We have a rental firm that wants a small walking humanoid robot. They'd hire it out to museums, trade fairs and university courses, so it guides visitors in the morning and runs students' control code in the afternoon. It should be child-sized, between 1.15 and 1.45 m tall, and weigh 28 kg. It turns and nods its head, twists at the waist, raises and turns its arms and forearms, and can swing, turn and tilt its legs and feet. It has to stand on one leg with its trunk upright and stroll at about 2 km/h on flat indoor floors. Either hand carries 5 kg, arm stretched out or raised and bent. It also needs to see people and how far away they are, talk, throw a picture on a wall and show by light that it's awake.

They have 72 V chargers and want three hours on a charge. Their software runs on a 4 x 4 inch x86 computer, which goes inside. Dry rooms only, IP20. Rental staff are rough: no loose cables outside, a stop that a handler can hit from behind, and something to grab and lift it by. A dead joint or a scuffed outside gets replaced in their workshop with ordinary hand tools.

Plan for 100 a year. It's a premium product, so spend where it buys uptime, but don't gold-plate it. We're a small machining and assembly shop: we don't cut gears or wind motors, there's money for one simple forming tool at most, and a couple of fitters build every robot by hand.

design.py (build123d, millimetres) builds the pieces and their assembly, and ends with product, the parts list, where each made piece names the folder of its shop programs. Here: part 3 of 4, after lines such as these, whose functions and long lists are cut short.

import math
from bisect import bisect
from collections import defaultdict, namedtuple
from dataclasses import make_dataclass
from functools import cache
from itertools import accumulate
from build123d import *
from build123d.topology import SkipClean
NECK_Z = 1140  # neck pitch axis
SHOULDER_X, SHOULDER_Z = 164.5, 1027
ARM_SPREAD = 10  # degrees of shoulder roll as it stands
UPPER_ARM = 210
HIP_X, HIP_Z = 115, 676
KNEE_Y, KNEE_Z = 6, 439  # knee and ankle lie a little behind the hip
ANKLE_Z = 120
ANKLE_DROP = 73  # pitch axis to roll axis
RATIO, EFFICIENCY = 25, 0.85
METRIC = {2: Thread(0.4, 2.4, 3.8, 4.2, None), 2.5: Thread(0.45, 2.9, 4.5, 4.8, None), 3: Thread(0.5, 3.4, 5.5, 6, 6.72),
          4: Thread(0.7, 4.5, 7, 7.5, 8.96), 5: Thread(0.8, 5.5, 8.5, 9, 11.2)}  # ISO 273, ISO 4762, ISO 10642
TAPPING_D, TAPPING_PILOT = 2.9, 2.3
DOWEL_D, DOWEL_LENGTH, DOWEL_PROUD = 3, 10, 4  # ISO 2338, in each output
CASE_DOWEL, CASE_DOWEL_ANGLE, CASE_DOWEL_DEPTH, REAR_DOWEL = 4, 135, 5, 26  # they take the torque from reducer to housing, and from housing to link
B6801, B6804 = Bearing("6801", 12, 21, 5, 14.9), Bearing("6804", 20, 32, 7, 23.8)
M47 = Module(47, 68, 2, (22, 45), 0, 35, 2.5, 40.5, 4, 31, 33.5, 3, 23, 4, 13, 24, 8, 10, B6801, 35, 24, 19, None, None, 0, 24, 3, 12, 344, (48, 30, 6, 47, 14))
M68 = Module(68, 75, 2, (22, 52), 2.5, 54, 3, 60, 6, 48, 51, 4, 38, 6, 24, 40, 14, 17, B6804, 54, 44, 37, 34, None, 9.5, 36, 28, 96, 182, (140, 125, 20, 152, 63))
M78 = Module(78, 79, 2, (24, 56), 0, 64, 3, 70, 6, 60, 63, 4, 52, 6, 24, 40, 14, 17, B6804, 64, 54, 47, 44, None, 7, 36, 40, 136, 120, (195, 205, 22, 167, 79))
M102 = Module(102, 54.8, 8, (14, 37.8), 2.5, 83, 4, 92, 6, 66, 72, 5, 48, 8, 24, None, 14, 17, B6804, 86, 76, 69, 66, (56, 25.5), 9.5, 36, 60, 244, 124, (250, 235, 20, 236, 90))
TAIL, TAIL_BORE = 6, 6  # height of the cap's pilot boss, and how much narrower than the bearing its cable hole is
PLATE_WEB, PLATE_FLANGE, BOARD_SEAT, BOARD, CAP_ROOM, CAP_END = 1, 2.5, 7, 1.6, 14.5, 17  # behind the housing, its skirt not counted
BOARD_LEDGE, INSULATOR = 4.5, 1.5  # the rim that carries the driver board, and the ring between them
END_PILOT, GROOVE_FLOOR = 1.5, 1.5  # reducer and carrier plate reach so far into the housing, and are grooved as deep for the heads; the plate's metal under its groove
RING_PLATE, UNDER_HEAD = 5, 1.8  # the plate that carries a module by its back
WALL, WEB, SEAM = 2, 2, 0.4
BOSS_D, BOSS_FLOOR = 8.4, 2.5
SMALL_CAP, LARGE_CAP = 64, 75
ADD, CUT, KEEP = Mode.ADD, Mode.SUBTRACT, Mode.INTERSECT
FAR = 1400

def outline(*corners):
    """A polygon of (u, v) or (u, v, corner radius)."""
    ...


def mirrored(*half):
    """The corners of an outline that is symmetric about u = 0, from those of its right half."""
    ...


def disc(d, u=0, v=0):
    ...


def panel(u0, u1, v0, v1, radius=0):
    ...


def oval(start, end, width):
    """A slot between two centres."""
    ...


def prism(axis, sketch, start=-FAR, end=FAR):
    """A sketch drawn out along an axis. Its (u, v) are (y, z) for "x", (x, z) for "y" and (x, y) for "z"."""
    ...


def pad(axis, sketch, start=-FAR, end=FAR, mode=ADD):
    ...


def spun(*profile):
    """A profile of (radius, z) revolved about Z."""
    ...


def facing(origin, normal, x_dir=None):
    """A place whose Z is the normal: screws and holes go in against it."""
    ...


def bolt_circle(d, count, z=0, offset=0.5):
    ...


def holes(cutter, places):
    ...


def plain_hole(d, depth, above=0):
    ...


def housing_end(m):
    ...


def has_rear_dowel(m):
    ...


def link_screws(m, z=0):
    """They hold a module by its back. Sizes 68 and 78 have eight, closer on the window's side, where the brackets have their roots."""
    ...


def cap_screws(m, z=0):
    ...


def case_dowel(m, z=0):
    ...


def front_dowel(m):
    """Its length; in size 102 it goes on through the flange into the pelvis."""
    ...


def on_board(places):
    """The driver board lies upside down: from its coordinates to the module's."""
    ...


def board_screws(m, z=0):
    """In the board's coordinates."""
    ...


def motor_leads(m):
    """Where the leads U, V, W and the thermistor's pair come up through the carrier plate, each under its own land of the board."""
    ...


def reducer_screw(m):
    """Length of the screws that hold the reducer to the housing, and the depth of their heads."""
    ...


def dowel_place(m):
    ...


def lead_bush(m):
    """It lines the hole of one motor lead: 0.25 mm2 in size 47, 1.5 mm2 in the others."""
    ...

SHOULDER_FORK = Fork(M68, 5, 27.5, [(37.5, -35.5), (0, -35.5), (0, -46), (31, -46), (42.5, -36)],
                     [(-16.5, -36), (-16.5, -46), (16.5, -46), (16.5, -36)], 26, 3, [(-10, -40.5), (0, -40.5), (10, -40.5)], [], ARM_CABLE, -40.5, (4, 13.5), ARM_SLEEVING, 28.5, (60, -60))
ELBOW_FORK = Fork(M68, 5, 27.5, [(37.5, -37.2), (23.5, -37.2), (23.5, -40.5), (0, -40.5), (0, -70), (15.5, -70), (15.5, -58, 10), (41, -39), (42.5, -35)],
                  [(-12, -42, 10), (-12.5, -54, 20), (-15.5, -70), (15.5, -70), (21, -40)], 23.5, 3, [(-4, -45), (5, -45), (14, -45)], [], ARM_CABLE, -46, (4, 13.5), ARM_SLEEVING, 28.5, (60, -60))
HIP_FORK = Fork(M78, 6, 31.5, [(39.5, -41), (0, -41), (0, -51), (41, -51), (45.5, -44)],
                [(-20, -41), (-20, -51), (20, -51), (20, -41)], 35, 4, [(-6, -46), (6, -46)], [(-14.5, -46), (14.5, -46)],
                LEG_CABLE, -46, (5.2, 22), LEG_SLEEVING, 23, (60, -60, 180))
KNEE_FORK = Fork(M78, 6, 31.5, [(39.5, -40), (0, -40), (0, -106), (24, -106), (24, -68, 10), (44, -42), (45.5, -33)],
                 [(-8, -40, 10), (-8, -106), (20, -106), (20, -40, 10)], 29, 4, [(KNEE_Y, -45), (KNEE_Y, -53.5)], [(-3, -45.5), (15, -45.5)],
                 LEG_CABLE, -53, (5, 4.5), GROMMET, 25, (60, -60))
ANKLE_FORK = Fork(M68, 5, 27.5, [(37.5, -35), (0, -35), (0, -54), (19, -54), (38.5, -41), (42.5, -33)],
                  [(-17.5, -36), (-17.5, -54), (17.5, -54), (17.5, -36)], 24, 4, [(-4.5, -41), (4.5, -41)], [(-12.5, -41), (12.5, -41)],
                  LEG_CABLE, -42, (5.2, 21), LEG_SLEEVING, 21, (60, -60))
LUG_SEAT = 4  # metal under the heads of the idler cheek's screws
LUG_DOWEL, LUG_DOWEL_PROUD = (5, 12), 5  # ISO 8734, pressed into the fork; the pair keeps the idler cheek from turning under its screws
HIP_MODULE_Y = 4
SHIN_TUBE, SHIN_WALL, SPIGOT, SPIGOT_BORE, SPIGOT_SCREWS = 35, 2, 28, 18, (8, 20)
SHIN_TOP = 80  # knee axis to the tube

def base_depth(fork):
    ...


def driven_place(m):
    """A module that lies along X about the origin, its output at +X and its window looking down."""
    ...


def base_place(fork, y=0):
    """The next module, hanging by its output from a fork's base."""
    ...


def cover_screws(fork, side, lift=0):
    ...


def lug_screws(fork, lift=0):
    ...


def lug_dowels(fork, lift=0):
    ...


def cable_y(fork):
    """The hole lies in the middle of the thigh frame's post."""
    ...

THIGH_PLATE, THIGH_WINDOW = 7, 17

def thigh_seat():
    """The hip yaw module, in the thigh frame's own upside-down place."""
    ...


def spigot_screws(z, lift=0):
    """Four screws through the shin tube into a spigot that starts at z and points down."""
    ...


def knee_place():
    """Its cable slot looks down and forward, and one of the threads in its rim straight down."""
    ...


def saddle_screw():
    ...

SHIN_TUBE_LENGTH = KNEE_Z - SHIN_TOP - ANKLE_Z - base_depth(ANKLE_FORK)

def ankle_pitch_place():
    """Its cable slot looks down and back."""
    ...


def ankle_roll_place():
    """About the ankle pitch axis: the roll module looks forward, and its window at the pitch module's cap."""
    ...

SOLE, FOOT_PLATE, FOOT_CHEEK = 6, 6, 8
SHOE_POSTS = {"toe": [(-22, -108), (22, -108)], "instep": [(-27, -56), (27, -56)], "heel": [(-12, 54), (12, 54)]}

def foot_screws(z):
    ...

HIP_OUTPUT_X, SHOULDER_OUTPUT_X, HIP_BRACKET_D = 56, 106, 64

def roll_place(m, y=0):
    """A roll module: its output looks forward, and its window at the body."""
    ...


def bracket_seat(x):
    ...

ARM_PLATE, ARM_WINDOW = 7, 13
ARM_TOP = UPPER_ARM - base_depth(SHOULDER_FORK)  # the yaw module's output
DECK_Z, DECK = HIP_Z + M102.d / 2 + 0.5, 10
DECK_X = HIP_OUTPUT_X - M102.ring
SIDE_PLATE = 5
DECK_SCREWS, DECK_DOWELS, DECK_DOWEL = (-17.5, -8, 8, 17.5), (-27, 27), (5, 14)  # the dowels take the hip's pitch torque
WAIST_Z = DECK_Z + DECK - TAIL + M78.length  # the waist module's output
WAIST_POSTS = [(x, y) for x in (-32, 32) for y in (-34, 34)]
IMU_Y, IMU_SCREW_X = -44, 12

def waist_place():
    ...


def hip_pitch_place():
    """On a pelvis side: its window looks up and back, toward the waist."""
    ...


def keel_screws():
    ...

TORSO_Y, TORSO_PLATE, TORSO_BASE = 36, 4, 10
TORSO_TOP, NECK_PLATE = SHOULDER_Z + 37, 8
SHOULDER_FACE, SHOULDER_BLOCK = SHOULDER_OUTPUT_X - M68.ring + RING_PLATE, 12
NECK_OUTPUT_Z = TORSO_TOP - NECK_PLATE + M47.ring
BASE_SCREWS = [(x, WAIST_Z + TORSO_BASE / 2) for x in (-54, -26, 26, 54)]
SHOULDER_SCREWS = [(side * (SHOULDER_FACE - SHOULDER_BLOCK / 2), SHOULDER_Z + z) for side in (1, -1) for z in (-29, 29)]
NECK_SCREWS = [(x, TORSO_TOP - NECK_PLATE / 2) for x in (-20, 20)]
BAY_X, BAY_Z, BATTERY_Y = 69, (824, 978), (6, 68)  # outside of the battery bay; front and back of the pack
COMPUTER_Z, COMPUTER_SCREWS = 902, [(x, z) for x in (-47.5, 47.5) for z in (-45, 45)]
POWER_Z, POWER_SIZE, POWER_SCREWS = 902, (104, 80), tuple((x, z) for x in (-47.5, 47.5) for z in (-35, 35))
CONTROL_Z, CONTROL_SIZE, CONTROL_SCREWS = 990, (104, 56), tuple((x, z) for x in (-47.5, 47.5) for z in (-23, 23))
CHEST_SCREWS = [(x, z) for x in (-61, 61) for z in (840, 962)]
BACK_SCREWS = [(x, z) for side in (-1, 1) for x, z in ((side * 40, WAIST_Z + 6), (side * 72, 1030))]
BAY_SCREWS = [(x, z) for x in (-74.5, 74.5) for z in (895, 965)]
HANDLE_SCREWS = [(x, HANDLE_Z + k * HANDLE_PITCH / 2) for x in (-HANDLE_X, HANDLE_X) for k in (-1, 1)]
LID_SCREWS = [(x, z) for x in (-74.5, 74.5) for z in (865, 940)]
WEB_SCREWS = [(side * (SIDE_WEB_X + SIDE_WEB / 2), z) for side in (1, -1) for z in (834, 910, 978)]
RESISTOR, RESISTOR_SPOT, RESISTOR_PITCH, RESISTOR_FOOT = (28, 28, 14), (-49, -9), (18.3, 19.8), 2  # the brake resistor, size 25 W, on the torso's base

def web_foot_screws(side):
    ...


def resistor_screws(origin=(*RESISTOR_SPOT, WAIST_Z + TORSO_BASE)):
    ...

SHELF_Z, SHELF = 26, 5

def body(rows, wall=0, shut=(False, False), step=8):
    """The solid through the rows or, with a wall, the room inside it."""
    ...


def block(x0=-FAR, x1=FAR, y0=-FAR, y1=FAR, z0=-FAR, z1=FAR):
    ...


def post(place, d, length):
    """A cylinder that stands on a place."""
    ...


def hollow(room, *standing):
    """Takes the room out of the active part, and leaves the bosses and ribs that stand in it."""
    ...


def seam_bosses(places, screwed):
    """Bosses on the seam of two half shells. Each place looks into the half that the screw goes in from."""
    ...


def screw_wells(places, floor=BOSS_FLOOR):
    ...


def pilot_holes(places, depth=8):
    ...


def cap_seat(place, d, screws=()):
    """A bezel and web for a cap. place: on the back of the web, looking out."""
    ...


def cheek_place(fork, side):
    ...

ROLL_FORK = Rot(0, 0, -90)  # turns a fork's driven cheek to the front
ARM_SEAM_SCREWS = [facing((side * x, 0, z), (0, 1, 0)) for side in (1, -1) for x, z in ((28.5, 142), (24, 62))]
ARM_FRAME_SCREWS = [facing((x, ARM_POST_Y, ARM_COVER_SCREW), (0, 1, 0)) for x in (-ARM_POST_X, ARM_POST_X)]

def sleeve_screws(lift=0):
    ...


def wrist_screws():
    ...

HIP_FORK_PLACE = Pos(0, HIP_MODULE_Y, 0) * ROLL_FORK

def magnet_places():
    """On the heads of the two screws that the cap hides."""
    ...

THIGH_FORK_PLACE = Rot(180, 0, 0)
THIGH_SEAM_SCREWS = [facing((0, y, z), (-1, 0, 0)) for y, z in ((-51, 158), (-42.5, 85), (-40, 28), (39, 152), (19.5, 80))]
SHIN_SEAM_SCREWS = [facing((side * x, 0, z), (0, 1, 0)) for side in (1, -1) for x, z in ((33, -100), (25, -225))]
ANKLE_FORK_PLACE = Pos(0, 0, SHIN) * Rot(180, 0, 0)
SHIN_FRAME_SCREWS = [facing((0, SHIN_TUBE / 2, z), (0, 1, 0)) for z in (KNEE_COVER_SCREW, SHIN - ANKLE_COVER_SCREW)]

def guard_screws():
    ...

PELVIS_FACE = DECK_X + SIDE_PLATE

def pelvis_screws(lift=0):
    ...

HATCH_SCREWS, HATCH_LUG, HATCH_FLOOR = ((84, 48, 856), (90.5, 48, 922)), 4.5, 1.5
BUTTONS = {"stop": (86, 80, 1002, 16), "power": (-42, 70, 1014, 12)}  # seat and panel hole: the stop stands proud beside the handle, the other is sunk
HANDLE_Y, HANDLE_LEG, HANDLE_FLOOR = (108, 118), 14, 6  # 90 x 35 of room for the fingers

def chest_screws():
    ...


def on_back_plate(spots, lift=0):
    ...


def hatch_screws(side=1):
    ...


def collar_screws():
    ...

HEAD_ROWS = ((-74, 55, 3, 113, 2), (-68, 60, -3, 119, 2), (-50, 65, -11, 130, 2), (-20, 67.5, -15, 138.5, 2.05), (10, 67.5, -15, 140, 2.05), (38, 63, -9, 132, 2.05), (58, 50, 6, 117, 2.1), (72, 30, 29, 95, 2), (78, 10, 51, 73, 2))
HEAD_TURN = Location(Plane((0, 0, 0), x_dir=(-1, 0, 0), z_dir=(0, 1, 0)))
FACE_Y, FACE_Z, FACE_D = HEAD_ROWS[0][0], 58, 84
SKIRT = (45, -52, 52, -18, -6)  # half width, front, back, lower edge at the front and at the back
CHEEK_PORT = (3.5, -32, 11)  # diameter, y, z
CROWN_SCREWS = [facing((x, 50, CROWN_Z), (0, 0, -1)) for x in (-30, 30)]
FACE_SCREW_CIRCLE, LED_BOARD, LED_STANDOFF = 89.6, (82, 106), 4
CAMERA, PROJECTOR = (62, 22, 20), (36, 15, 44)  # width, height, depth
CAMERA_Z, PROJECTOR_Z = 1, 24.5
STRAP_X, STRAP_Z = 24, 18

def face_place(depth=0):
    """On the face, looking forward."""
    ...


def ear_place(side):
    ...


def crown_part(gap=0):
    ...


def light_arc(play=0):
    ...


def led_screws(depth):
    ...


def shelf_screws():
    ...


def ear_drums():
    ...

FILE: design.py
@cache
def make_head_bowl():
    half, front, back, edge, nape = SKIRT
    room = HEAD_TURN * body(HEAD_ROWS, WALL, (True, True), 9)
    ledges = [block(side * 25, side * 80, -19, 19, SHELF_Z + SHELF, SHELF_Z + SHELF + BOSS_FLOOR) for side in (1, -1)]
    with BuildPart() as bowl:
        add(HEAD_TURN * body(HEAD_ROWS, step=9))
        add(crown_part(), mode=CUT)
        add([*ear_drums(), prism("z", panel(-half, half, front, back, 24), edge, 20)])
        hollow(room, *ledges, *[post(p * Pos(0, 0, -1), BOSS_D, 70) for p in CROWN_SCREWS], *[post(p * Pos(0, 0, -LED_STANDOFF - 1), 5, LED_STANDOFF + 1) for p in led_screws(WALL + LED_STANDOFF)])
        pad("z", panel(WALL - half, half - WALL, front + WALL, back - WALL, 22), edge - 1, 22, CUT)
        pad("x", outline((front, edge + 7), (-25, edge + 0.5), (back, nape), (back + 9, nape), (back + 9, -40), (front - 9, -40), (front - 9, edge + 7)), mode=CUT)
        add([post(ear_place(side) * Pos(0, 0, -20), LARGE_CAP + 1, 30) for side in (1, -1)], mode=CUT)
        for side in (1, -1):
            cap_seat(ear_place(side) * Pos(0, 0, -0.5), LARGE_CAP)
        add([post(face_place(5), FACE_D - 4, 10), post(face_place(1), FACE_D, 10), *[face_place() * Rot(0, 0, angle) * prism("z", light_arc(), -3, 1) for angle in (0, 180)]], mode=CUT)
        pad("z", disc(7, M47.length / 2 + SHELF, 0), SHELF_Z, SHELF_Z + 10, CUT)  # cable way
        pad("x", disc(*CHEEK_PORT), mode=CUT)
        holes(plain_hole(METRIC[3].clear, 0, BOSS_FLOOR), shelf_screws())
        holes(plain_hole(1.7, 5), led_screws(WALL + LED_STANDOFF))
        screw_wells(CROWN_SCREWS)
    return bowl.part


@cache
def make_head_crown():
    with BuildPart() as crown:
        add(HEAD_TURN * body(HEAD_ROWS, step=9))
        hollow(HEAD_TURN * body(HEAD_ROWS, WALL, (True, True), 9), *seam_bosses(CROWN_SCREWS, False))
        add(crown_part(SEAM), mode=KEEP)
        add([post(ear_place(side) * Pos(0, 0, -30), 95, 40) for side in (1, -1)], mode=CUT)
        pilot_holes(CROWN_SCREWS)
    return crown.part


def camera_window(play=0):
    return oval((-16, CAMERA_Z), (16, CAMERA_Z), 29 - play)


def projector_window(play=0):
    return oval((-15, PROJECTOR_Z), (15, PROJECTOR_Z), 15 - play)


def strap_screws():
    return [facing((x, STRAP_Z, -1 - CAMERA[2]), (0, 0, -1)) for x in (-STRAP_X, STRAP_X)]

@cache
def make_optics_strap():
    """Holds camera and projector in their cradles."""
    foot, back, half, t = -1 - CAMERA[2], -1 - PROJECTOR[2], PROJECTOR[0] / 2 + 0.3, BOSS_FLOOR
    with BuildPart() as strap:
        pad("y", outline(*mirrored((half, back), (half, foot), (STRAP_X + 4, foot), (STRAP_X + 4, foot - t), (half + t, foot - t), (half + t, back - t))), CAMERA_Z + 5, STRAP_Z + 4)
        holes(plain_hole(METRIC[3].clear, 0, t), strap_screws())
    return strap.part


@cache
def make_face_plate():
    """About the middle of the face, looking along Z; the cradles for camera and projector are on its back."""
    with BuildPart() as plate:
        add(spun((0, -1), (FACE_D / 2 - 0.2, -1), (FACE_D / 2 - 0.2, 1), (FACE_D / 2 - 2, 2.5), (0, 2.5)))
        for (width, height, depth), z in ((CAMERA, CAMERA_Z), (PROJECTOR, PROJECTOR_Z)):
            pad("z", panel(-width / 2 - 1.7, width / 2 + 1.7, z - height / 2 - 1.7, z + height / 2 + 1.7), -13, -1)
            pad("z", panel(-width / 2 - 0.1, width / 2 + 0.1, z - height / 2 - 0.1, z + height / 2 + 0.1), -13, -1, CUT)
        add([post(p * Rot(180, 0, 0), BOSS_D - 1, CAMERA[2]) for p in strap_screws()])
        pilot_holes(strap_screws())
        for window in (camera_window, projector_window):
            pad("z", window(), 1, 3, CUT)
            pad("z", window(5), -1, 3, CUT)
    return plate.part


@cache
def make_window(camera):
    with BuildPart() as window:
        pad("z", (camera_window if camera else projector_window)(0.4), 0, 1)
    return window.part


@cache
def make_light_arc():
    with BuildPart() as arc:
        pad("z", light_arc(0.3), -WALL, 0.6)
        pad("z", light_arc(-1.6), -WALL - 1, -WALL)
    return arc.part


# ================================================================ electrics
SPACER = 7
FAN, FAN_THICK, FAN_PITCH, FAN_Y, FAN_Z = 30, 10, 24, -16, 868  # the left fan blows in, the right one out
FAN_X = BAY_X - 6
SOCKET_Z, SOCKET, SOCKET_PITCH, SOCKET_FLANGE = 966, (16, 8.5), 25, 3  # XT60E-M panel plug
SOCKET_Y, BAY_LUG = BATTERY_Y[0] - 9, 4.5  # the plug is sunk in the bay's floor, and comes out the way the pack does
COMPUTER = (102, 32)
IMU = (16, 11, 8)
SPEAKER_Z, SPEAKER = 825, (40, 16, 9)
JUNCTION = (20, 12, 18)  # a yaw module's spur meets its chain in it; it is bonded to a post of the frame
JUNCTION_PORTS = {"in": (15, 0, 0), "spur": (9, 0, 0), "out": (9, 0, JUNCTION[2])}
THIGH_JUNCTION, ARM_JUNCTION = Pos(-THIGH_WINDOW, KNEE_Y, -92), Pos(-ARM_WINDOW, 0, 88) * Rot(180, 0, 0)


def fan_screws(side, lift=0):
    return [facing((side * (FAN_X - lift), FAN_Y + k * FAN_PITCH / 2, FAN_Z + k * FAN_PITCH / 2), (-side, 0, 0)) for k in (1, -1)]


def socket_screws():
    return [facing((side * SOCKET_PITCH / 2, SOCKET_Y, SOCKET_Z), (0, 1, 0)) for side in (1, -1)]


def socket_flange(grow=0):
    return panel(-17 - grow, 17 + grow, SOCKET_Z - 8 - grow, SOCKET_Z + 8 + grow, 3 + grow)


@cache
def make_battery_bay():
    low, high = BAY_Z
    front, flange = BATTERY_Y[0] - WALL, TORSO_Y + TORSO_PLATE
    with BuildPart() as bay:
        pad("y", panel(-BAY_X, BAY_X, low, high, 4.7), front, flange + 14)
        for x, z in BAY_SCREWS:
            pad("y", oval((x, z), (0.8 * x, z), 10), flange, flange + BAY_LUG)
        for side in (1, -1):
            pad("x", panel(FAN_Y - 16, front, FAN_Z - 17, FAN_Z + 17), side * FAN_X, side * BAY_X)
            holes(plain_hole(TAPPING_PILOT, 8), fan_screws(side))
        pad("x", disc(FAN - 3, FAN_Y, FAN_Z), mode=CUT)
        pad("y", socket_flange(2.3), SOCKET_Y - 9, front)
        pad("y", socket_flange(0.3), SOCKET_Y, FAR, CUT)
        holes(plain_hole(TAPPING_PILOT, 7.5), socket_screws())
        add([prism("y", disc(7, x, z), front, BATTERY_Y[0]) for x, z in CHEST_SCREWS], mode=CUT)  # with the pack out, a driver reaches the chest shell's screws
        pad("y", panel(WALL - BAY_X, BAY_X - WALL, low + WALL, high - WALL, 2.7), BATTERY_Y[0], FAR, CUT)
        pad("y", panel(-SOCKET[0] / 2 - 0.3, SOCKET[0] / 2 + 0.3, SOCKET_Z - SOCKET[1] / 2 - 0.3, SOCKET_Z + SOCKET[1] / 2 + 0.3), mode=CUT)
        holes(plain_hole(METRIC[3].clear, 0, 5), on_back_plate(BAY_SCREWS))
    return bay.part


@cache
def make_battery():
    low, high = BAY_Z
    with BuildPart() as pack:
        pad("y", panel(WALL + 0.3 - BAY_X, BAY_X - WALL - 0.3, low + WALL, high - WALL - 0.5, 4), *BATTERY_Y)
        pad("y", panel(-SOCKET[0] / 2 - 0.1, SOCKET[0] / 2 + 0.1, SOCKET_Z - SOCKET[1] / 2 - 0.1, SOCKET_Z + SOCKET[1] / 2 + 0.1), 0, BATTERY_Y[0] + 7.5, CUT)
        pad("y", oval((-20, high - 22), (20, high - 22), 16), BATTERY_Y[1] - 12, FAR, CUT)  # finger grip
    return pack.part


@cache
def make_battery_socket():
    width, height = SOCKET
    with BuildPart() as socket:
        pad("y", panel(-width / 2, width / 2, SOCKET_Z - height / 2, SOCKET_Z + height / 2, 1), SOCKET_Y - 7, BATTERY_Y[0] + 7)
        pad("y", socket_flange(), SOCKET_Y, SOCKET_Y + SOCKET_FLANGE)
        holes(plain_hole(3.1, 0, SOCKET_FLANGE), socket_screws())
    return socket.part


@cache
def make_fan():
    with BuildPart() as fan:
        pad("z", panel(-FAN / 2, FAN / 2, -FAN / 2, FAN / 2, 2.5), 0, FAN_THICK)
        pad("z", disc(FAN - 2), mode=CUT)
        pad("z", disc(14), 0, FAN_THICK - 1)
        add([Rot(0, 0, 360 * k / 7) * block(5, FAN / 2 - 0.8, -0.5, 0.5, 0, FAN_THICK - 2) for k in range(7)])
        holes(plain_hole(3.2, 0, FAN_THICK), [Pos(x * FAN_PITCH / 2, y * FAN_PITCH / 2, 0) for x in (1, -1) for y in (1, -1)])
    return fan.part


@cache
def make_computer():
    """Its base lies on z = 0; the fins of its heat sink run across the chest."""
    side, height = COMPUTER
    with BuildPart() as computer:
        pad("z", panel(-side / 2, side / 2, -side / 2, side / 2, 3), 0, 16)
        add([block(-45, 45, y - 0.8, y + 0.8, 16, height) for y in range(-45, 25, 6)])
        add(block(-40, 40, 32, side / 2, 16, 28))  # USB and Ethernet sockets
        holes(plain_hole(3, 0, 7), [Pos(x, y, 0) for x, y in COMPUTER_SCREWS])
    return computer.part


@cache
def make_inertial_sensor():
    length, width, height = IMU
    with BuildPart() as sensor:
        pad("z", panel(-length / 2, length / 2, -width / 2, width / 2), 0, height)
        pad("z", oval((-IMU_SCREW_X, 0), (IMU_SCREW_X, 0), 7), 0, 3)
        holes(plain_hole(METRIC[2.5].clear, 0, 3), [Pos(x, 0, 0) for x in (-IMU_SCREW_X, IMU_SCREW_X)])
    return sensor.part


@cache
def make_speaker():
    width, height, depth = SPEAKER
    with BuildPart() as speaker:
        pad("z", panel(-width / 2, width / 2, -height / 2, height / 2, 2), 0, depth)
        pad("z", oval((-11, 0), (11, 0), height - 4), depth - 1.5, depth, CUT)
    return speaker.part


@cache
def make_optics(size, lenses):
    """Camera or projector, its front on z = 0."""
    width, height, depth = size
    with BuildPart() as unit:
        pad("z", panel(-width / 2, width / 2, -height / 2, height / 2, 1), -depth, 0)
        for x, d in lenses:
            add(Pos(x, 0, 0) * spun((0, 0), (d / 2, 0), (d / 4, -2), (0, -1.2)), mode=CUT)
    return unit.part


@cache
def make_button(d, head, height):
    """A panel switch, on a panel at z = 0."""
    with BuildPart() as button:
        add(spun((0, -22), (d / 2 - 1, -22), (d / 2 - 1, -12), (d / 2, -12), (d / 2, 0), (d / 2 + 2, 0), (d / 2 + 2, 2),
                 (head / 2 - 2.5, 2), (head / 2 - 2.5, height - 3), (head / 2, height - 3), (head / 2 - 1, height), (0, height + 0.5)))
    return button.part


@cache
def make_panel_nut(d):
    with BuildPart() as nut:
        with BuildSketch():
            RegularPolygon(d / 2 + 1.5, 6, major_radius=False)
            Circle(d / 2, mode=CUT)
        extrude(amount=3)
    return nut.part


@cache
def make_brake_resistor():
    length, width, height = RESISTOR
    with BuildPart() as resistor:
        pad("z", panel(-length / 2, length / 2, -width / 2, width / 2), 0, RESISTOR_FOOT)
        pad("x", outline(*mirrored((6.8, 0), (6.8, height, 5))), -length / 2, length / 2)
        holes(plain_hole(3.2, 0, RESISTOR_FOOT), resistor_screws((0, 0, 0)))
    return resistor.part


@cache
def make_junction():
    length, width, height = JUNCTION
    with BuildPart() as junction:
        pad("z", panel(0, length, -width / 2, width / 2, 1), 0, height)
    return junction.part


@cache
def make_spacer():
    with BuildPart() as spacer:
        pad("z", disc(6) - disc(3.2), 0, SPACER)
    return spacer.part


@cache
def make_chest_board(size, screws):
    """The power board and the control board, bare."""
    with BuildPart() as board:
        pad("z", panel(-size[0] / 2, size[0] / 2, -size[1] / 2, size[1] / 2, 3), 0, BOARD)
        holes(plain_hole(3.2, 0, BOARD), [Pos(x, y, 0) for x, y in screws])
    return board.part


@cache
def make_light_board():
    with BuildPart() as board:
        pad("z", disc(LED_BOARD[1]) - disc(LED_BOARD[0]), 0, BOARD)
        holes(plain_hole(2.4, 0, BOARD), bolt_circle(FACE_SCREW_CIRCLE, 4))
    return board.part


# ================================================================ layout
# The left limbs are laid out; the right ones are their mirror images. Each function returns its steps of assembly.
places, bodies = defaultdict(list), defaultdict(list)
joins, joints, couples, drives, cables, fasteners, modules = [], [], [], [], [], {}, {}
SCREW_NAMES = {"ISO4762": "Socket screw", "ISO10642": "Countersunk screw", "ISO7380": "Button screw", "TAPPING": "Tapping screw"}
UP, DOWN, FRONT, BACK, OUT, IN = (0, 0, 1), (0, 0, -1), (0, -1, 0), (0, 1, 0), (1, 0, 0), (-1, 0, 0)
# Limbs get in each other's way: the thigh passes pelvis and chest only spread, the leg rises sideways only with the torso turned, and the arm swings inward only raised.
CLEARED_BY = {"hip pitch": {"hip roll": 12, "shoulder roll": 80}, "hip roll": {"waist": 90}, "shoulder roll": {"shoulder pitch": -90}}
PLUGGED_FIRST = (0, -TAIL - 1, 0), (90, 0, 0)  # a roll module is plugged in beside its bracket, and then moved into it
PEAK_LIMITS = {"elbow": 48}  # N m, set in the driver; it spares the upper arm frame beside its driver holes


def listed(vector):
    return [round(v, 4) for v in vector]


class Limb:
    """Puts copies on the left (side 1) or, mirrored, on the right (side -1), in the coordinates of `frame`."""

    def __init__(self, side=1, word="", frame=Pos()):
        self.side, self.word, self.frame = side, word, frame

    def at(self, place):
        return Limb(self.side, self.word, self.frame * place)

    def name(self, what):
        return what if what in ("pelvis", "torso") else f"{self.word} {what}".strip()

    def flip(self, vector):
        return Vector(self.side * vector.X, vector.Y, vector.Z)

    def place(self, place, even="y"):
        """`even` is the piece's own axis across which it is symmetric, or across which its twin is mirrored."""
        plane = Plane(self.frame * place)
        x, z = (self.flip(way) * (self.side if even == axis else 1) for way, axis in ((plane.x_dir, "x"), (plane.z_dir, "z")))
        return facing(self.flip(plane.origin), z, x)

    def point(self, spot):
        return listed(self.flip((self.frame * Pos(*spot)).position))

    def way(self, way):
        return listed((Vector(self.point(Vector(way) * 100)) - Vector(self.point((0, 0, 0)))).normalized())

    def put(self, piece, link, place=Pos(), even="y"):
        if isinstance(piece, tuple):
            piece = piece[self.side < 0]
        places[piece].append(self.place(place, even))
        copy = f"{piece}-{len(places[piece])}"
        bodies[self.name(link)].append(copy)
        return copy

    def put_handed(self, piece, link, place=Pos()):
        return self.put((f"Left {piece}", f"Right {piece}"), link, place, "x")

    def step(self, copies, way, travel):
        return {"put": [copies] if isinstance(copies, str) else copies, "from": self.way(way), "travel": travel}

    def path(self, copies, *moves):
        start = Vector(self.point((0, 0, 0)))
        return {"put": [copies] if isinstance(copies, str) else copies, "path": [listed(Vector(self.point(move)) - start) for move in moves]}

    def group(self, name, steps, way, travel):
        return [{"group": self.name(name), "steps": steps}, self.step("@" + self.name(name), way, travel)]

    def group_aside(self, name, steps, *moves):
        return [{"group": self.name(name), "steps": steps}, self.path("@" + self.name(name), *moves)]

    def dowel(self, d, length, link, place, into, standard="ISO2338"):
        """Pressed to the bottom of its hole, where place lies."""
        piece = f"Dowel {d}x{length}"
        fasteners[piece] = f"{standard} {d}x{length}"
        copy = self.put(piece, link, place)
        join("press", copy, into)
        return self.step(copy, Plane(place).z_dir, length + 4)

    def screws(self, standard, d, length, link, spots, lift=0, travel=0):
        """One step for each direction in which these screws go in."""
        size = f"{d}x{length}" if standard == "TAPPING" else f"M{d}x{length}"
        piece, steps = f"{SCREW_NAMES[standard]} {size}", defaultdict(list)
        fasteners[piece] = f"{standard} {size}"
        for spot in spots:
            steps[tuple(v + 0.0 for v in listed(Plane(spot).z_dir))].append(self.put(piece, link, spot * Pos(0, 0, lift)))
        return [self.step(copies, way, length + travel + 8) for way, copies in steps.items()]


def join(how, first, *others):
    joins.extend([first, other, how] for other in others)


def first(*copies):
    return {"put": list(copies)}


def module(limb, m, name, place, case, output, span, axis, output_place=None, carried=False, idler=False):
    """One joint module with its joint, gearing and drive. `carried`: its case rides on the link that the joint moves."""
    size, rotor, back, b = m.d, f"{name} rotor", m.housing[1], m.bearing
    joint = limb.name(name)
    at, turned = Limb(1, limb.word, limb.place(place)), Limb(1, limb.word, limb.place(output_place or place))
    housing, stator, ring, plate, cap = (at.put(f"{piece} {size}", case) for piece in ("Housing", "Stator", "Reducer ring", "Carrier plate", "Rear cap"))
    shaft, magnets, eccentric = (at.put(f"{piece} {size}", rotor) for piece in ("Rotor shaft", "Magnet ring", "Reducer input"))
    flange, tube = (turned.put(f"{piece} {size}", output) for piece in ("Reducer output", "Centre tube"))
    dowel = turned.put("Dowel", output, dowel_place(m) * Pos(0, 0, DOWEL_PROUD - DOWEL_LENGTH))
    outer, inner = (at.put(f"Bearing {b.name} {part}", link, Pos(0, 0, 0.5 - back)) for part, link in (("outer", case), ("inner", rotor)))
    rotor_disc, encoder = at.put(f"Rotor encoder {b.bore}", rotor, Pos(0, 0, -back)), at.put(f"Encoder stator {m.encoder}", case, Pos(0, 0, -back))
    output_disc = turned.put(f"Output encoder {m.tube}", output, Pos(0, 0, -back))
    bushes = [at.put(lead_bush(m).name, case, p * Pos(0, 0, -housing_end(m) if m.overhang else END_PILOT - back)) for p in on_board(motor_leads(m))]
    behind = Rot(180, 0, 0)
    seat = Pos(0, 0, -back - BOARD_SEAT) * behind
    insulator, board = at.put(f"Board insulator {size}", case, seat * Pos(0, 0, -INSULATOR)), at.put(f"Driver board {size}", case, seat)
    # Tube and dowel slide into the output and are bonded with oil-proof anaerobic retaining compound, so that no press loads the crossed rollers.
    for how, *pair in (("glue", stator, housing), ("glue", magnets, shaft), ("press", shaft, eccentric), ("glue", tube, flange), ("glue", dowel, flange), ("glue", outer, plate),
                       ("press", inner, shaft), ("glue", rotor_disc, shaft), ("glue", encoder, plate), ("glue", output_disc, tube), ("press", plate, *bushes)):
        join(how, *pair)
    under_board = [insulator]
    if m is M68:
        under_board.append(at.put(f"Thermal pad {size}", case, seat * Pos(0, 0, -INSULATOR)))
        join("glue", under_board[-1], plate)
    modules[joint] = at, m, case
    length, head = reducer_screw(m)
    steps = [first(housing), at.step(stator, UP, 40)]
    if m is not M47:
        steps.append(at.dowel(CASE_DOWEL, front_dowel(m), case, case_dowel(m, -m.housing[0] - CASE_DOWEL_DEPTH), housing))
    if has_rear_dowel(m):
        steps.append(at.dowel(CASE_DOWEL, REAR_DOWEL, case, case_dowel(m, CASE_DOWEL_DEPTH - back) * behind, housing))
    steps += [*at.group(f"{name} cartridge", [first(ring, flange, eccentric),
                                              *at.group(f"{name} armature", [first(shaft), at.step([outer, inner], DOWN, 12), at.step(magnets, UP, 30)], DOWN, 50),
                                              at.step(tube, UP, 70), at.step(dowel, UP, 10)], UP, 70),
              *at.screws("ISO4762", m.screw, length, case, bolt_circle(m.circle, m.count, -head, 0), travel=6),
              *at.group(f"{name} end plate", [first(plate), at.step(bushes, UP, 16)], DOWN, 35),
              at.step(rotor_disc, DOWN, 12), at.step(encoder, DOWN, 12), at.step(output_disc, DOWN, 8), at.step(under_board, DOWN, 20), at.step(board, DOWN, 20),
              *at.screws("ISO4762", 2, 6 if m.skirt else 8, case, [seat * p for p in board_screws(m, BOARD)]), at.step(cap, DOWN, 25),
              *at.screws("ISO4762", m.screw, 20, case, [p * behind for p in cap_screws(m, -(back + CAP_END - m.screw - 0.2))])]
    bearing = None
    if idler:
        bearing = [at.put(f"Bearing {B6804.name} {part}", link, Pos(0, 0, -m.length)) for part, link in (("outer", case), ("inner", output))]
    on, moves = (output, case) if carried else (case, output)
    way = [-v for v in limb.way(axis)] if limb.side < 0 else limb.way(axis)
    joints.append({"name": joint, "type": "hinge", "on": limb.name(on), "moves": limb.name(moves), "at": at.point((0, 0, 0)), "axis": way, "range": list(span)})
    if name in CLEARED_BY:
        joints[-1]["after"] = {other if other == "waist" else limb.name(other): angle for other, angle in CLEARED_BY[name].items()}
    joints.append({"name": limb.name(rotor), "type": "hinge", "on": limb.name(case), "moves": limb.name(rotor), "at": at.point((0, 0, 0)), "axis": way})
    couples.append({"follows": limb.name(rotor), "drive": joint, "ratio": RATIO if carried else -RATIO, "between": [eccentric, flange], "unit": True})
    drives.append({"joint": joint, "by": [stator, magnets], "rated": m.rated, "peak": PEAK_LIMITS.get(name, m.peak), "speed": 6 * m.rpm, "brake": False})
    return steps, bearing


def output_screws(limb, m, link, place, under, travel=0, standard="ISO10642"):
    length = 12 if under < 8 else 16
    return limb.screws(standard, m.out_screw, length, link, [place * p for p in bolt_circle(m.out_circle, m.out_count, under)], travel=travel)


def rear_screws(limb, m, link, place, under=UNDER_HEAD):
    face = place * Pos(0, 0, TAIL - m.length) * Rot(180, 0, 0)
    return limb.screws("ISO4762", m.screw, 25 if under == UNDER_HEAD else 30, link, [face * p for p in link_screws(m, under)])


def flange_screws(limb, m, link, place, thickness):
    standard, length = ("ISO10642", 10) if METRIC[m.screw].countersink else ("ISO4762", 14)
    return limb.screws(standard, m.screw, length, link, [place * p for p in bolt_circle(m.circle, m.count, thickness - m.ring)])


def lined_fork(limb, fork, link, copy, way=None):
    """Adds a fork, or begins with it, and pushes the sleeve into its cable hole. Its dowels are pressed in on the bench. limb stands in the fork's coordinates."""
    sleeve = limb.put(fork.sleeve.name, link, facing((fork.sleeve_x, cable_y(fork), fork.cable_z), OUT))
    join("press", sleeve, copy)
    steps = [first(copy), *[limb.dowel(*LUG_DOWEL, link, place, copy, "ISO8734") for place in lug_dowels(fork, LUG_DOWEL_PROUD - LUG_DOWEL[1])]]
    if way:
        steps = limb.group(f"{link} with dowels", steps, way, 40) if fork.dowels else [limb.step(copy, way, 40)]
    return [*steps, limb.step(sleeve, OUT, 40)]


def junction(limb, link, frame, place):
    copy = limb.put("Chain junction", link, place)
    join("glue", copy, frame)
    return limb.step(copy, FRONT, 45)


def idler_cheek(limb, link, cheek, bearing, way, travel):
    """The bearing is pressed onto the cheek's stub on the bench; then both slide into the module's cap."""
    join("press", bearing[1], cheek)
    return limb.group(f"{link} idler", [first(cheek), limb.step(bearing, -Vector(way), 25)], way, travel)


def close_fork(limb, fork, link, cheek, bearing):
    """Screws the driven cheek to the output, and adds the idler cheek. limb stands in the fork's coordinates."""
    return [*output_screws(limb, fork.module, link, driven_place(fork.module), fork.cheek), *idler_cheek(limb, link, cheek, bearing, IN, 30),
            *limb.screws("ISO4762", fork.lug_screw, 10, link, lug_screws(fork, LUG_SEAT), travel=12)]


def cover_fork(limb, fork, link, halves, cap, trims=(None, None)):
    """Both halves of a fork's cover, their trims, screws and caps. limb stands in the fork's coordinates."""
    steps = []
    for side, half, trim in zip((1, -1), halves, trims):
        lid = limb.put(cap, link, cheek_place(fork, side) * Pos(0, 0, WEB))
        join("snap", lid, half)
        if trim:
            join("glue", trim, half)
            steps += limb.group(f"{link} cover {'A' if side > 0 else 'B'}", [first(half), limb.step(trim, BACK, 30)], (side, 0, 0), 60)
        else:
            steps.append(limb.step(half, (side, 0, 0), 60))
        steps += [*limb.screws("ISO10642", 3, 6, link, cover_screws(fork, side, WEB)), limb.step(lid, (side, 0, 0), 12)]
    return steps


def shell_screws(limb, link, seam=(), frame=(), travel=30):
    return limb.screws("TAPPING", TAPPING_D, 9.5, link, seam, BOSS_FLOOR, travel) if seam else limb.screws("ISO7380", 3, 8, link, frame, BOSS_FLOOR, travel)


def foot(leg):
    """The ankle cross with both its modules, the foot and the shoe."""
    ankle, floor = leg.at(Pos(HIP_X, KNEE_Y, ANKLE_Z)), leg.at(Pos(HIP_X, KNEE_Y, 0))
    pitch, roll = ankle_pitch_place(), ankle_roll_place()
    toe_place, heel_place = (Pos(0, side * M68.length / 2, -ANKLE_DROP) * Rot(0, 0, side * 90) for side in (-1, 1))
    toe_seat = toe_place * facing((0, 0, 0), OUT, DOWN)
    pitch_steps, pitch_bearing = module(ankle, M68, "ankle pitch", pitch, "ankle", "shin", (-80, 80), OUT, Rot(180, 0, 0) * driven_place(M68), True, True)
    roll_steps, roll_bearing = module(ankle, M68, "ankle roll", roll, "ankle", "foot", (-35, 35), BACK, toe_seat, idler=True)
    heel_cheek, plate = ankle.put("Heel cheek", "foot", heel_place), floor.put("Foot plate", "foot", even="x")
    toe, band, instep, heel, sole = (floor.put(piece, "foot", even="x") for piece in ("Shoe toe", "Shoe band", "Shoe instep", "Shoe heel", "Sole"))
    join("glue", band, toe, instep)
    join("glue", sole, plate)
    posts = [facing((x, y, SOLE + 3), DOWN) for spots in SHOE_POSTS.values() for x, y in spots]
    return [first(ankle.put_handed("ankle cross", "ankle")), *ankle.group("ankle pitch module", pitch_steps, OUT, 90), *rear_screws(ankle, M68, "ankle", pitch),
            *ankle.group("ankle roll module", roll_steps, FRONT, 90), *rear_screws(ankle, M68, "ankle", roll),
            ankle.step(ankle.put("Toe cheek", "foot", toe_place), FRONT, 20), *output_screws(ankle, M68, "foot", toe_seat, 5), *idler_cheek(ankle, "foot", heel_cheek, roll_bearing, BACK, 20),
            floor.step(plate, DOWN, 20), *floor.screws("ISO10642", 4, 12, "foot", foot_screws(SOLE)),
            floor.step(instep, FRONT, 150), floor.step(band, FRONT, 90), floor.step(toe, FRONT, 90), floor.step(heel, BACK, 70),
            *floor.screws("TAPPING", TAPPING_D, 9.5, "foot", posts), floor.step(sole, DOWN, 30)], pitch_bearing


def shin(leg):
    knee = leg.at(Pos(HIP_X, KNEE_Y, KNEE_Z))
    fork = knee.at(ANKLE_FORK_PLACE)
    seat = knee_place()
    knee_steps, knee_bearing = module(knee, M78, "knee", seat, "shin", "thigh", (0, 140), OUT, THIGH_FORK_PLACE * driven_place(M78), True, True)
    foot_steps, ankle_bearing = foot(leg)
    cowls = [knee.put(pair, "shin", even="x") for pair in (("Ankle cowl A", "Ankle cowl B"), ("Ankle cowl B", "Ankle cowl A"))]
    mount, tube, ankle_fork = knee.put_handed("knee mount", "shin"), knee.put("Shin tube", "shin", Pos(0, 0, -SHIN_TOP - SHIN_TUBE_LENGTH)), fork.put("Ankle fork", "shin")
    join("glue", tube, mount, ankle_fork)
    return [first(mount), *knee.group("knee module", knee_steps, OUT, 100), *rear_screws(knee, M78, "shin", seat), *knee.screws("ISO4762", 5, 12, "shin", [saddle_screw()], travel=20),
            knee.step(tube, DOWN, 40), *knee.screws("ISO7380", 4, 8, "shin", spigot_screws(-SHIN_TOP, SHIN_WALL)),
            *lined_fork(fork, ANKLE_FORK, "shin", ankle_fork, UP), *fork.screws("ISO7380", 4, 8, "shin", spigot_screws(-base_depth(ANKLE_FORK), SHIN_WALL)),
            *knee.group("foot unit", foot_steps, IN, 110), *close_fork(fork, ANKLE_FORK, "shin", fork.put("Ankle idler cheek", "shin"), ankle_bearing),
            *cover_fork(fork, ANKLE_FORK, "shin", cowls, "Small cap")], knee_bearing

def whole_leg(leg):
    """From the hip fork down, with its covers."""
    knee, hip = leg.at(Pos(HIP_X, KNEE_Y, KNEE_Z)), leg.at(Pos(HIP_X, 0, HIP_Z) * HIP_FORK_PLACE)
    fork = knee.at(THIGH_FORK_PLACE)
    yaw_seat = Pos(HIP_MODULE_Y, 0, 0) * base_place(HIP_FORK)
    yaw_place = fork.frame.inverse() * hip.frame * yaw_seat
    yaw_steps, _ = module(fork, M78, "hip yaw", thigh_seat(), "thigh", "hip fork", (-120, 120), DOWN, yaw_place, True)
    shin_steps, knee_bearing = shin(leg)
    shells = [knee.put_handed(f"{half} thigh shell", "thigh") for half in ("outer", "inner")]
    trims = [knee.put(pair, "thigh", even="x") for pair in (("Knee trim A", "Knee trim B"), ("Knee trim B", "Knee trim A"))]
    frame = fork.put_handed("thigh frame", "thigh")
    return [*lined_fork(fork, KNEE_FORK, "thigh", frame), junction(fork, "thigh", frame, THIGH_JUNCTION),
            *knee.group("hip yaw module", yaw_steps, UP, 20), *rear_screws(fork, M78, "thigh", thigh_seat(), THIGH_PLATE),
            *lined_fork(hip, HIP_FORK, "hip fork", hip.put("Hip fork", "hip fork"), UP), *output_screws(hip, M78, "hip fork", yaw_seat, 10),
            *knee.group("lower leg", shin_steps, IN, 110), *close_fork(fork, KNEE_FORK, "thigh", fork.put_handed("knee idler cheek", "thigh"), knee_bearing),
            knee.step(knee.put("Shin back shell", "shin", even="x"), BACK, 60), *shell_screws(knee, "shin", frame=SHIN_FRAME_SCREWS),
            knee.step(knee.put("Shin front shell", "shin", even="x"), FRONT, 60), *shell_screws(knee, "shin", SHIN_SEAM_SCREWS),
            knee.step(knee.put("Knee guard", "shin", even="x"), FRONT, 50), *shell_screws(knee, "shin", frame=guard_screws()),
            *cover_fork(fork, KNEE_FORK, "thigh", shells, "Large cap", trims), *shell_screws(knee, "thigh", THIGH_SEAM_SCREWS)]


def hip_and_leg(leg):
    hip = leg.at(Pos(HIP_X, 0, HIP_Z))
    fork, seat = hip.at(HIP_FORK_PLACE), roll_place(M78, HIP_MODULE_Y)
    roll_steps, bearing = module(hip, M78, "hip roll", seat, "hip", "hip fork", (-10, 160), FRONT, HIP_FORK_PLACE * driven_place(M78), idler=True)
    front, back, cap = (hip.put(piece, "hip fork", even="x") for piece in ("Hip front cowl", "Hip back cowl", "Hip cap"))
    screws = fork.screws("ISO7380", 3, 6, "hip fork", cover_screws(HIP_FORK, 1) + cover_screws(HIP_FORK, -1), WEB, 8)
    magnets = [hip.put("Magnet", "hip fork", place) for place in magnet_places()]
    join("glue", cap, *magnets)
    for magnet, screw in zip(magnets, screws[0]["put"]):
        join("magnet", magnet, screw)
    bracket, shroud = (hip.put(piece, "hip", even="z") for piece in ("Hip bracket", "Hip shroud"))
    join("glue", shroud, bracket)
    return [*hip.group("hip bracket", [first(bracket), hip.step(shroud, FRONT, 40)], OUT, 30), *output_screws(hip, M102, "hip", bracket_seat(HIP_OUTPUT_X - HIP_X), 8, 12),
            *hip.group_aside("hip roll module", roll_steps, *PLUGGED_FIRST), *rear_screws(hip, M78, "hip", seat),
            *hip.group("leg", whole_leg(leg), FRONT, 260), *close_fork(fork, HIP_FORK, "hip fork", fork.put("Hip idler cheek", "hip fork"), bearing),
            hip.step(front, FRONT, 80), hip.step(back, BACK, 80), *screws, *hip.group("hip cap", [first(cap), hip.step(magnets, BACK, 8)], FRONT, 20)]


ARM_FRAME = Pos(SHOULDER_X, 0, SHOULDER_Z) * Rot(0, -ARM_SPREAD, 0)


def forearm(elbow):
    seat = base_place(ELBOW_FORK)
    roll_steps, _ = module(elbow, M47, "forearm roll", seat, "hand", "forearm", (-90, 90), UP, carried=True)
    return [first(elbow.put("Wrist plate", "hand")), *elbow.group("forearm module", roll_steps, UP, 20), *rear_screws(elbow, M47, "hand", seat),
            *lined_fork(elbow, ELBOW_FORK, "forearm", elbow.put_handed("elbow fork", "forearm"), UP), *output_screws(elbow, M47, "forearm", seat, 5, 25),
            elbow.step(elbow.put("Forearm sleeve", "hand"), DOWN, 110), *shell_screws(elbow, "hand", frame=sleeve_screws(), travel=4),
            *elbow.group("hand unit", [first(elbow.put_handed("wrist cuff", "hand")), elbow.path(elbow.put_handed("hand", "hand"), (0, 0, -16), (-3, 0, -3), (0, 0, -60))], DOWN, 60),
            *elbow.screws("ISO7380", 3, 20, "hand", wrist_screws(), BOSS_FLOOR, 14)]


def whole_arm(arm):
    """From the shoulder fork down, with its covers."""
    elbow, fork = arm.at(Pos(0, 0, -UPPER_ARM)), arm.at(ROLL_FORK)
    yaw_seat, elbow_seat = Pos(0, 0, ARM_TOP), driven_place(M68)
    yaw_steps, _ = module(elbow, M47, "shoulder yaw", yaw_seat, "upper arm", "shoulder fork", (-100, 100), UP, Pos(0, 0, UPPER_ARM) * ROLL_FORK * base_place(SHOULDER_FORK), True)
    elbow_steps, bearing = module(elbow, M68, "elbow", elbow_seat, "upper arm", "forearm", (-135, 3), OUT, driven_place(M68), idler=True)
    cowls = [elbow.put(pair, "forearm", even="x") for pair in (("Elbow cowl A", "Elbow cowl B"), ("Elbow cowl B", "Elbow cowl A"))]
    frame = elbow.put_handed("upper arm frame", "upper arm")
    return [first(frame), junction(elbow, "upper arm", frame, ARM_JUNCTION),
            *elbow.group("shoulder yaw module", yaw_steps, UP, 20), *rear_screws(elbow, M47, "upper arm", yaw_seat, ARM_PLATE),
            *elbow.group("elbow module", elbow_steps, OUT, 90), *rear_screws(elbow, M68, "upper arm", elbow_seat),
            *lined_fork(fork, SHOULDER_FORK, "shoulder fork", fork.put("Shoulder fork", "shoulder fork"), UP), *output_screws(fork, M47, "shoulder fork", base_place(SHOULDER_FORK), 5, 6),
            *elbow.group("forearm unit", forearm(elbow), OUT, 80), *close_fork(elbow, ELBOW_FORK, "forearm", elbow.put_handed("elbow idler cheek", "forearm"), bearing),
            elbow.step(elbow.put("Upper arm back shell", "upper arm", even="x"), BACK, 50), *shell_screws(elbow, "upper arm", frame=ARM_FRAME_SCREWS),
            elbow.step(elbow.put("Upper arm front shell", "upper arm", even="x"), FRONT, 50), *shell_screws(elbow, "upper arm", ARM_SEAM_SCREWS),
            *cover_fork(elbow, ELBOW_FORK, "forearm", cowls, "Small cap")]


def shoulder_and_arm(side):
    shoulder, arm = side.at(Pos(SHOULDER_X, 0, SHOULDER_Z)), side.at(ARM_FRAME)
    fork, seat = arm.at(ROLL_FORK), roll_place(M68)
    roll_steps, bearing = module(shoulder, M68, "shoulder roll", seat, "shoulder", "shoulder fork", (-10 - ARM_SPREAD, 150 - ARM_SPREAD), FRONT,
                             Rot(0, -ARM_SPREAD, 0) * ROLL_FORK * driven_place(M68), idler=True)
    cowls = [arm.put(pair, "shoulder fork") for pair in (("Shoulder cowl A", "Shoulder cowl B"), ("Shoulder cowl B", "Shoulder cowl A"))]
    return [shoulder.step(shoulder.put("Shoulder bracket", "shoulder", even="z"), OUT, 30),
            *output_screws(shoulder, M68, "shoulder", bracket_seat(SHOULDER_OUTPUT_X - SHOULDER_X), 6, 30),
            *shoulder.group_aside("shoulder roll module", roll_steps, *PLUGGED_FIRST), *rear_screws(shoulder, M68, "shoulder", seat),
            *shoulder.group("arm", whole_arm(arm), FRONT, 240), *close_fork(fork, SHOULDER_FORK, "shoulder fork", fork.put("Shoulder idler cheek", "shoulder fork"), bearing),
            *cover_fork(fork, SHOULDER_FORK, "shoulder fork", cowls, "Small cap")]


def pelvis(middle, sides):
    deck = middle.put("Pelvis deck", "pelvis")
    waist_steps, _ = module(middle, M78, "waist", waist_place(), "pelvis", "torso", (-150, 150), UP, Pos(0, 0, WAIST_Z))
    sensor = facing((0, IMU_Y, DECK_Z), DOWN, OUT)
    steps = [first(deck), *middle.group("waist module", waist_steps, UP, 20), *rear_screws(middle, M78, "pelvis", waist_place()),
             middle.step(middle.put("Inertial sensor", "pelvis", sensor), DOWN, 15),
             *middle.screws("ISO4762", 2.5, 8, "pelvis", [sensor * Pos(x, 0, 3) for x in (-IMU_SCREW_X, IMU_SCREW_X)]),
             middle.step(middle.put("Waist cover", "pelvis"), UP, 100),
             *middle.screws("TAPPING", TAPPING_D, 9.5, "pelvis", [facing((x, y, DECK_Z + DECK - 3), DOWN) for x, y in WAIST_POSTS], travel=6)]
    for side in sides:
        hip, seat = side.at(Pos(DECK_X, 0, HIP_Z)), hip_pitch_place()
        pitch_steps, _ = module(hip, M102, "hip pitch", seat, "pelvis", "hip", (-150, 150), OUT, bracket_seat(M102.ring))
        steps += [*[side.dowel(*DECK_DOWEL, "pelvis", facing((PELVIS_FACE - DECK_DOWEL[1], y, DECK_Z + DECK / 2), OUT), deck) for y in DECK_DOWELS],
                  *hip.group("pelvis side", [first(hip.put("Pelvis side", "pelvis")), *hip.group("hip pitch module", pitch_steps, IN, 20),
                                             *flange_screws(hip, M102, "pelvis", seat, SIDE_PLATE)], OUT, 70),
                  *side.screws("ISO10642", 4, 12, "pelvis", [facing((PELVIS_FACE, y, DECK_Z + DECK / 2), OUT) for y in DECK_SCREWS], travel=12)]
    return steps + [middle.step(middle.put("Pelvis keel", "pelvis"), DOWN, 20), *middle.screws("ISO10642", 4, 16, "pelvis", keel_screws()),
                    middle.step(middle.put("Pelvis cover", "pelvis"), FRONT, 70), middle.step(middle.put("Pelvis cover", "pelvis", Rot(0, 0, 180)), BACK, 70),
                    *middle.screws("ISO10642", 3, 6, "pelvis", pelvis_screws(WEB), travel=10)]


def on_breast_plate(x, z, lift=0):
    return facing((x, -TORSO_Y - TORSO_PLATE - lift, z), FRONT, OUT)


def breast(middle):
    """The breast plate with computer, speaker and both boards."""
    plate, speaker = middle.put("Breast plate", "torso", Pos(0, -TORSO_Y - TORSO_PLATE, 0)), middle.put("Speaker", "torso", on_breast_plate(0, SPEAKER_Z))
    join("glue", speaker, plate)
    steps = [first(plate), middle.step(middle.put("Computer", "torso", facing((0, -TORSO_Y, COMPUTER_Z), BACK, IN)), BACK, 20),
             *middle.screws("ISO7380", 3, 8, "torso", [on_breast_plate(x, COMPUTER_Z + z) for x, z in COMPUTER_SCREWS]), middle.step(speaker, FRONT, 15)]
    for piece, z0, spots in (("Power board", POWER_Z, POWER_SCREWS), ("Control board", CONTROL_Z, CONTROL_SCREWS)):
        seats = [on_breast_plate(x, z0 + z) for x, z in spots]
        steps += [middle.step([middle.put("Spacer", "torso", p) for p in seats], FRONT, 15), middle.step(middle.put(piece, "torso", on_breast_plate(0, z0, SPACER)), FRONT, 20),
                  *middle.screws("ISO7380", 3, 12, "torso", seats, SPACER + BOARD)]
    return steps


def torso(middle, sides):
    def plate_screws(side):
        def on(spots):
            return [facing((x, side * (TORSO_Y + TORSO_PLATE), z), (0, side, 0)) for x, z in spots]
        return middle.screws("ISO10642", 4, 12, "torso", on(BASE_SCREWS + SHOULDER_SCREWS)) + middle.screws("ISO10642", 3, 12, "torso", on(NECK_SCREWS + WEB_SCREWS))

    neck_seat = facing((0, 0, NECK_OUTPUT_Z), UP, BACK)
    neck_steps, _ = module(middle, M47, "neck yaw", neck_seat * Rot(0, 0, 180), "torso", "neck", (-150, 150), UP, Pos(0, 0, NECK_OUTPUT_Z))
    steps = [middle.step(middle.put("Torso base", "torso"), UP, 20), *output_screws(middle, M78, "torso", Pos(0, 0, WAIST_Z), 6),
             middle.step(middle.put("Brake resistor", "torso", Pos(*RESISTOR_SPOT, WAIST_Z + TORSO_BASE)), UP, 20), *middle.screws("ISO4762", 3, 10, "torso", resistor_screws(), RESISTOR_FOOT),
             middle.step(middle.put("Back plate", "torso", Pos(0, TORSO_Y + TORSO_PLATE, 0) * Rot(0, 0, 180)), BACK, 30)]
    for side in sides:
        shoulder, seat = side.at(Pos(SHOULDER_FACE, 0, SHOULDER_Z)), bracket_seat(M68.ring - RING_PLATE)
        pitch_steps, _ = module(shoulder, M68, "shoulder pitch", seat * Rot(0, 0, 240), "torso", "shoulder", (-150, 150), OUT, seat)
        steps += shoulder.group("shoulder unit", [first(shoulder.put("Shoulder block", "torso")), *shoulder.group("shoulder pitch module", pitch_steps, IN, 20),
                                                  *flange_screws(shoulder, M68, "torso", seat, RING_PLATE)], FRONT, 100)
        steps += [side.step(side.put("Side web", "torso"), OUT, 40), *side.screws("ISO10642", 3, 12, "torso", web_foot_screws(1))]
    steps += [*middle.group("neck unit", [first(middle.put("Neck plate", "torso")), *middle.group("neck yaw module", neck_steps, DOWN, 20),
                                          *flange_screws(middle, M47, "torso", neck_seat, NECK_PLATE)], UP, 90),
              *plate_screws(1), *middle.group("breast", breast(middle), FRONT, 90), *plate_screws(-1)]
    bay, socket = middle.put("Battery bay", "torso"), middle.put("Battery socket", "torso")
    bay_steps = [first(bay), middle.step(socket, BACK, 75), *middle.screws("TAPPING", TAPPING_D, 9.5, "torso", socket_screws(), SOCKET_FLANGE, 55)]
    for side in (1, -1):
        bay_steps += [middle.step(middle.put("Fan", "torso", facing((side * FAN_X, FAN_Y, FAN_Z), (-side, 0, 0), BACK)), FRONT, 40),
                      *middle.screws("TAPPING", TAPPING_D, 16, "torso", fan_screws(side, FAN_THICK))]
    shell = middle.put("Back shell", "torso")
    buttons = [middle.put(f"{name.capitalize()} button", "torso", facing(spot, BACK)) for name, (*spot, d) in BUTTONS.items()]
    nuts = [middle.put(f"Panel nut {d}", "torso", facing((x, y - WALL, z), FRONT)) for x, y, z, d in BUTTONS.values()]
    shell_steps = [first(shell), middle.step(buttons, BACK, 45), middle.step(nuts, FRONT, 25)]
    for side in sides:
        shell_steps += [side.step(side.put_handed("side hatch", "torso"), OUT, 20), *side.screws("TAPPING", 2.2, 6.5, "torso", hatch_screws(), HATCH_FLOOR)]
    return steps + [*middle.group("bay", bay_steps, BACK, 110), *middle.screws("ISO7380", 3, 8, "torso", on_back_plate(BAY_SCREWS), BAY_LUG),
                    *middle.group("back", shell_steps, BACK, 90), *middle.screws("ISO7380", 3, 6, "torso", on_back_plate(BACK_SCREWS), BOSS_FLOOR, 35),
                    middle.step(middle.put("Handle", "torso"), BACK, 60), *middle.screws("ISO4762", 4, 10, "torso", on_back_plate(HANDLE_SCREWS), HANDLE_FLOOR, 70),
                    # The chest closes last, when every lead is plugged into the two boards.
                    middle.step(middle.put("Chest shell", "torso"), FRONT, 110), *middle.screws("TAPPING", TAPPING_D, 13, "torso", chest_screws(), TORSO_PLATE, 120),
                    middle.step(middle.put("Battery", "torso"), BACK, 100), middle.step(middle.put("Battery lid", "torso"), BACK, 60),
                    *middle.screws("ISO7380", 3, 6, "torso", on_back_plate(LID_SCREWS), BOSS_FLOOR, 35),
                    middle.step(middle.put("Collar", "torso"), UP, 70), *shell_screws(middle, "torso", frame=collar_screws(), travel=40)]


def head(middle):
    neck, seat = middle.at(Pos(0, 0, NECK_Z)), facing((M47.length / 2, 0, 0), OUT, UP)
    face = neck.at(face_place())
    pitch_steps, _ = module(neck, M47, "neck pitch", driven_place(M47), "neck", "head", (-50, 50), OUT, seat)
    bowl, plate = neck.put("Head bowl", "head"), face.put("Face plate", "head")
    arcs = [face.put("Light arc", "head", Rot(0, 0, angle)) for angle in (0, 180)]
    windows = [face.put(piece, "head", Pos(0, 0, 1)) for piece in ("Camera window", "Projector window")]
    optics = [face.put(piece, "head", Pos(0, z, -1)) for piece, z in (("Camera", CAMERA_Z), ("Projector", PROJECTOR_Z))]
    ears = [neck.put("Large cap", "head", ear_place(side) * Pos(0, 0, WEB - 0.5)) for side in (1, -1)]
    join("glue", bowl, plate, *arcs)
    join("glue", plate, *windows)
    join("snap", bowl, *ears)
    board = face.put("Light board", "head", Pos(0, 0, -WALL - LED_STANDOFF - BOARD))
    bowl_steps = [first(bowl), neck.path(arcs, (0, 26, 0), (0, 0, 140)), neck.path(board, (0, 20, 0), (0, 0, 140)),
                  *neck.screws("TAPPING", 2.2, 6.5, "head", led_screws(WALL + LED_STANDOFF), BOARD),
                  *neck.group("face", [first(plate), face.step(windows, UP, 8), face.step(optics, DOWN, 20), face.step(face.put("Optics strap", "head"), DOWN, 30),
                                       *face.screws("TAPPING", TAPPING_D, 9.5, "head", strap_screws(), BOSS_FLOOR, 20)], FRONT, 60)]
    return [neck.step(neck.put("Neck post", "neck"), UP, 70), *output_screws(middle, M47, "neck", Pos(0, 0, NECK_OUTPUT_Z), 5, 55, "ISO4762"),
            *neck.group("neck pitch module", pitch_steps, OUT, 80), *rear_screws(neck, M47, "neck", driven_place(M47)),
            neck.step(neck.put("Head bracket", "head"), OUT, 80), *output_screws(neck, M47, "head", seat, SHELF),
            *neck.group("bowl", bowl_steps, UP, 70), *neck.screws("ISO7380", 3, 6, "head", shelf_screws(), BOSS_FLOOR, 90),
            neck.step(neck.put("Head crown", "head"), UP, 90), *shell_screws(neck, "head", CROWN_SCREWS, travel=50),
            neck.step(ears[0], OUT, 12), neck.step(ears[1], IN, 12)]


def lay_out():
    middle, sides = Limb(), (Limb(1, "left"), Limb(-1, "right"))
    steps = pelvis(middle, sides)
    for side in sides:
        steps += hip_and_leg(side)
    steps += torso(middle, sides)
    for side in sides:
        steps += shoulder_and_arm(side)
    return steps + head(middle)


def copies(piece, part):
    return [part.moved(place) for place in places[piece]]


# ================================================================ cables
# Rail       source                                  current           feeds
# 72 V pack  battery, 84 V full, 40 A 125 V fuse     30 A, 60 A peak   the converter (2 A fuse) and the drive switch on the power board
# 72 V drive transistor switch with precharge        29 A, 60 A peak   five chains, each with its fuse; above 87 V a chopper switches the brake resistor on, 770 W
# 12 V       converter, by the power button          3.3 A             computer, both fans, head
# 5 V        converters on power and light board     1 A and 2 A       control board, inertial sensor and amplifier; camera, projector
# The stop button's first contact starts a timer on the control board, which opens the drive switch's control line after 2 s whatever the processor does.
# Its second clears a latch there. The processor then orders the bridges of arms and neck off at once, lowers the robot into a squat,
# orders the other bridges off, those of the legs with their windings shorted,
# and reads back the drive rail; only the computer can set the latch again. The logic stays up. If the drive rail fails, each leg driver shorts its motor's
# windings through the lower transistors, which a capacitor holds on. There are no brakes: stopped, the robot folds.
# Each joint's driver board lies in its own rear cap, with leads to the three phases, the winding's thermistor and the encoder.
# Size       phase current, rated and peak    from the chain at rated torque and 40 rpm
# 102        14 A, 58 A                       4.7 A
# 78         9.5 A, 32 A                      3.1 A
# 68         10 A, 34 A                       2.2 A
# 47         2 A, 8 A                         0.2 A
# A chain carries 72 V and one CAN FD bus from driver to driver, through the centre tubes. The pack can't feed all joints at full torque and
# full speed at once, so the control board shares each chain's peak among its drivers as current limits.
# left leg   waist, hip pitch, hip roll, knee, ankle pitch, ankle roll; a spur to hip yaw   10 A, 30 A for 2 s, 15 A slow fuse, 2 x 1.3 mm2, XT30 and GH
# right leg  the same without the waist                                                  the same
# each arm   shoulder pitch, shoulder roll, elbow, forearm roll; a spur to shoulder yaw    4 A, 15 A for 2 s, 10 A fuse, 2 x 0.6 mm2, XT30 and GH
# neck       neck yaw, neck pitch                                                         1 A, 3 A fuse, 2 x 0.25 mm2, Pico-Lock
# A lead that leaves a module by its tube, tail or slot is soldered through the board and staked before the cap goes on, and ends in plugs. These go into
# the next module's window or the junction in thigh or upper arm, or meet the next lead in the knee mount or the elbow fork. Leg leads are laid with their
# plugs on; in arms and neck the crimped contacts are threaded first and then clicked into their housings.
# Power button, fans, speaker, brake resistor and inertial sensor each have a lead to the power board, the stop button to the control board.
# A chain is loose fine-stranded ETFE cores in a braid, which twist round each other in a joint. It is drawn as one round cable, without its plugs,
# or the 120 ohm resistor in the free lands or socket of its last driver
# The head's 12 V and USB run past both neck drivers to the light board, and are drawn as part of the neck's cable
BEND = 3.1  # radius, in cable diameters
PLUG_LIFT = 3  # from a board to the middle of its plugs
PLUG_Y = -TORSO_Y - TORSO_PLATE - SPACER - BOARD - PLUG_LIFT
# Sockets along the power board's edges: the way they look, and where they lie along that edge.
POWER_PLUGS = {"right arm": (UP, -35), "power button": (UP, -20), "battery": (UP, 0), "neck": (UP, 19), "left arm": (UP, 35),
               "brake resistor": (DOWN, -32), "right leg": (DOWN, -14), "inertial sensor": (DOWN, 0), "left leg": (DOWN, 14), "speaker": (DOWN, 32),
               "left fan": (OUT, -8), "computer": (OUT, 13), "right fan": (IN, -8), "head USB": (IN, 1), "control": (IN, 18)}
CONTROL_PLUGS = {"power": (IN, -8), "computer": (UP, 30), "stop button": (OUT, 12)}
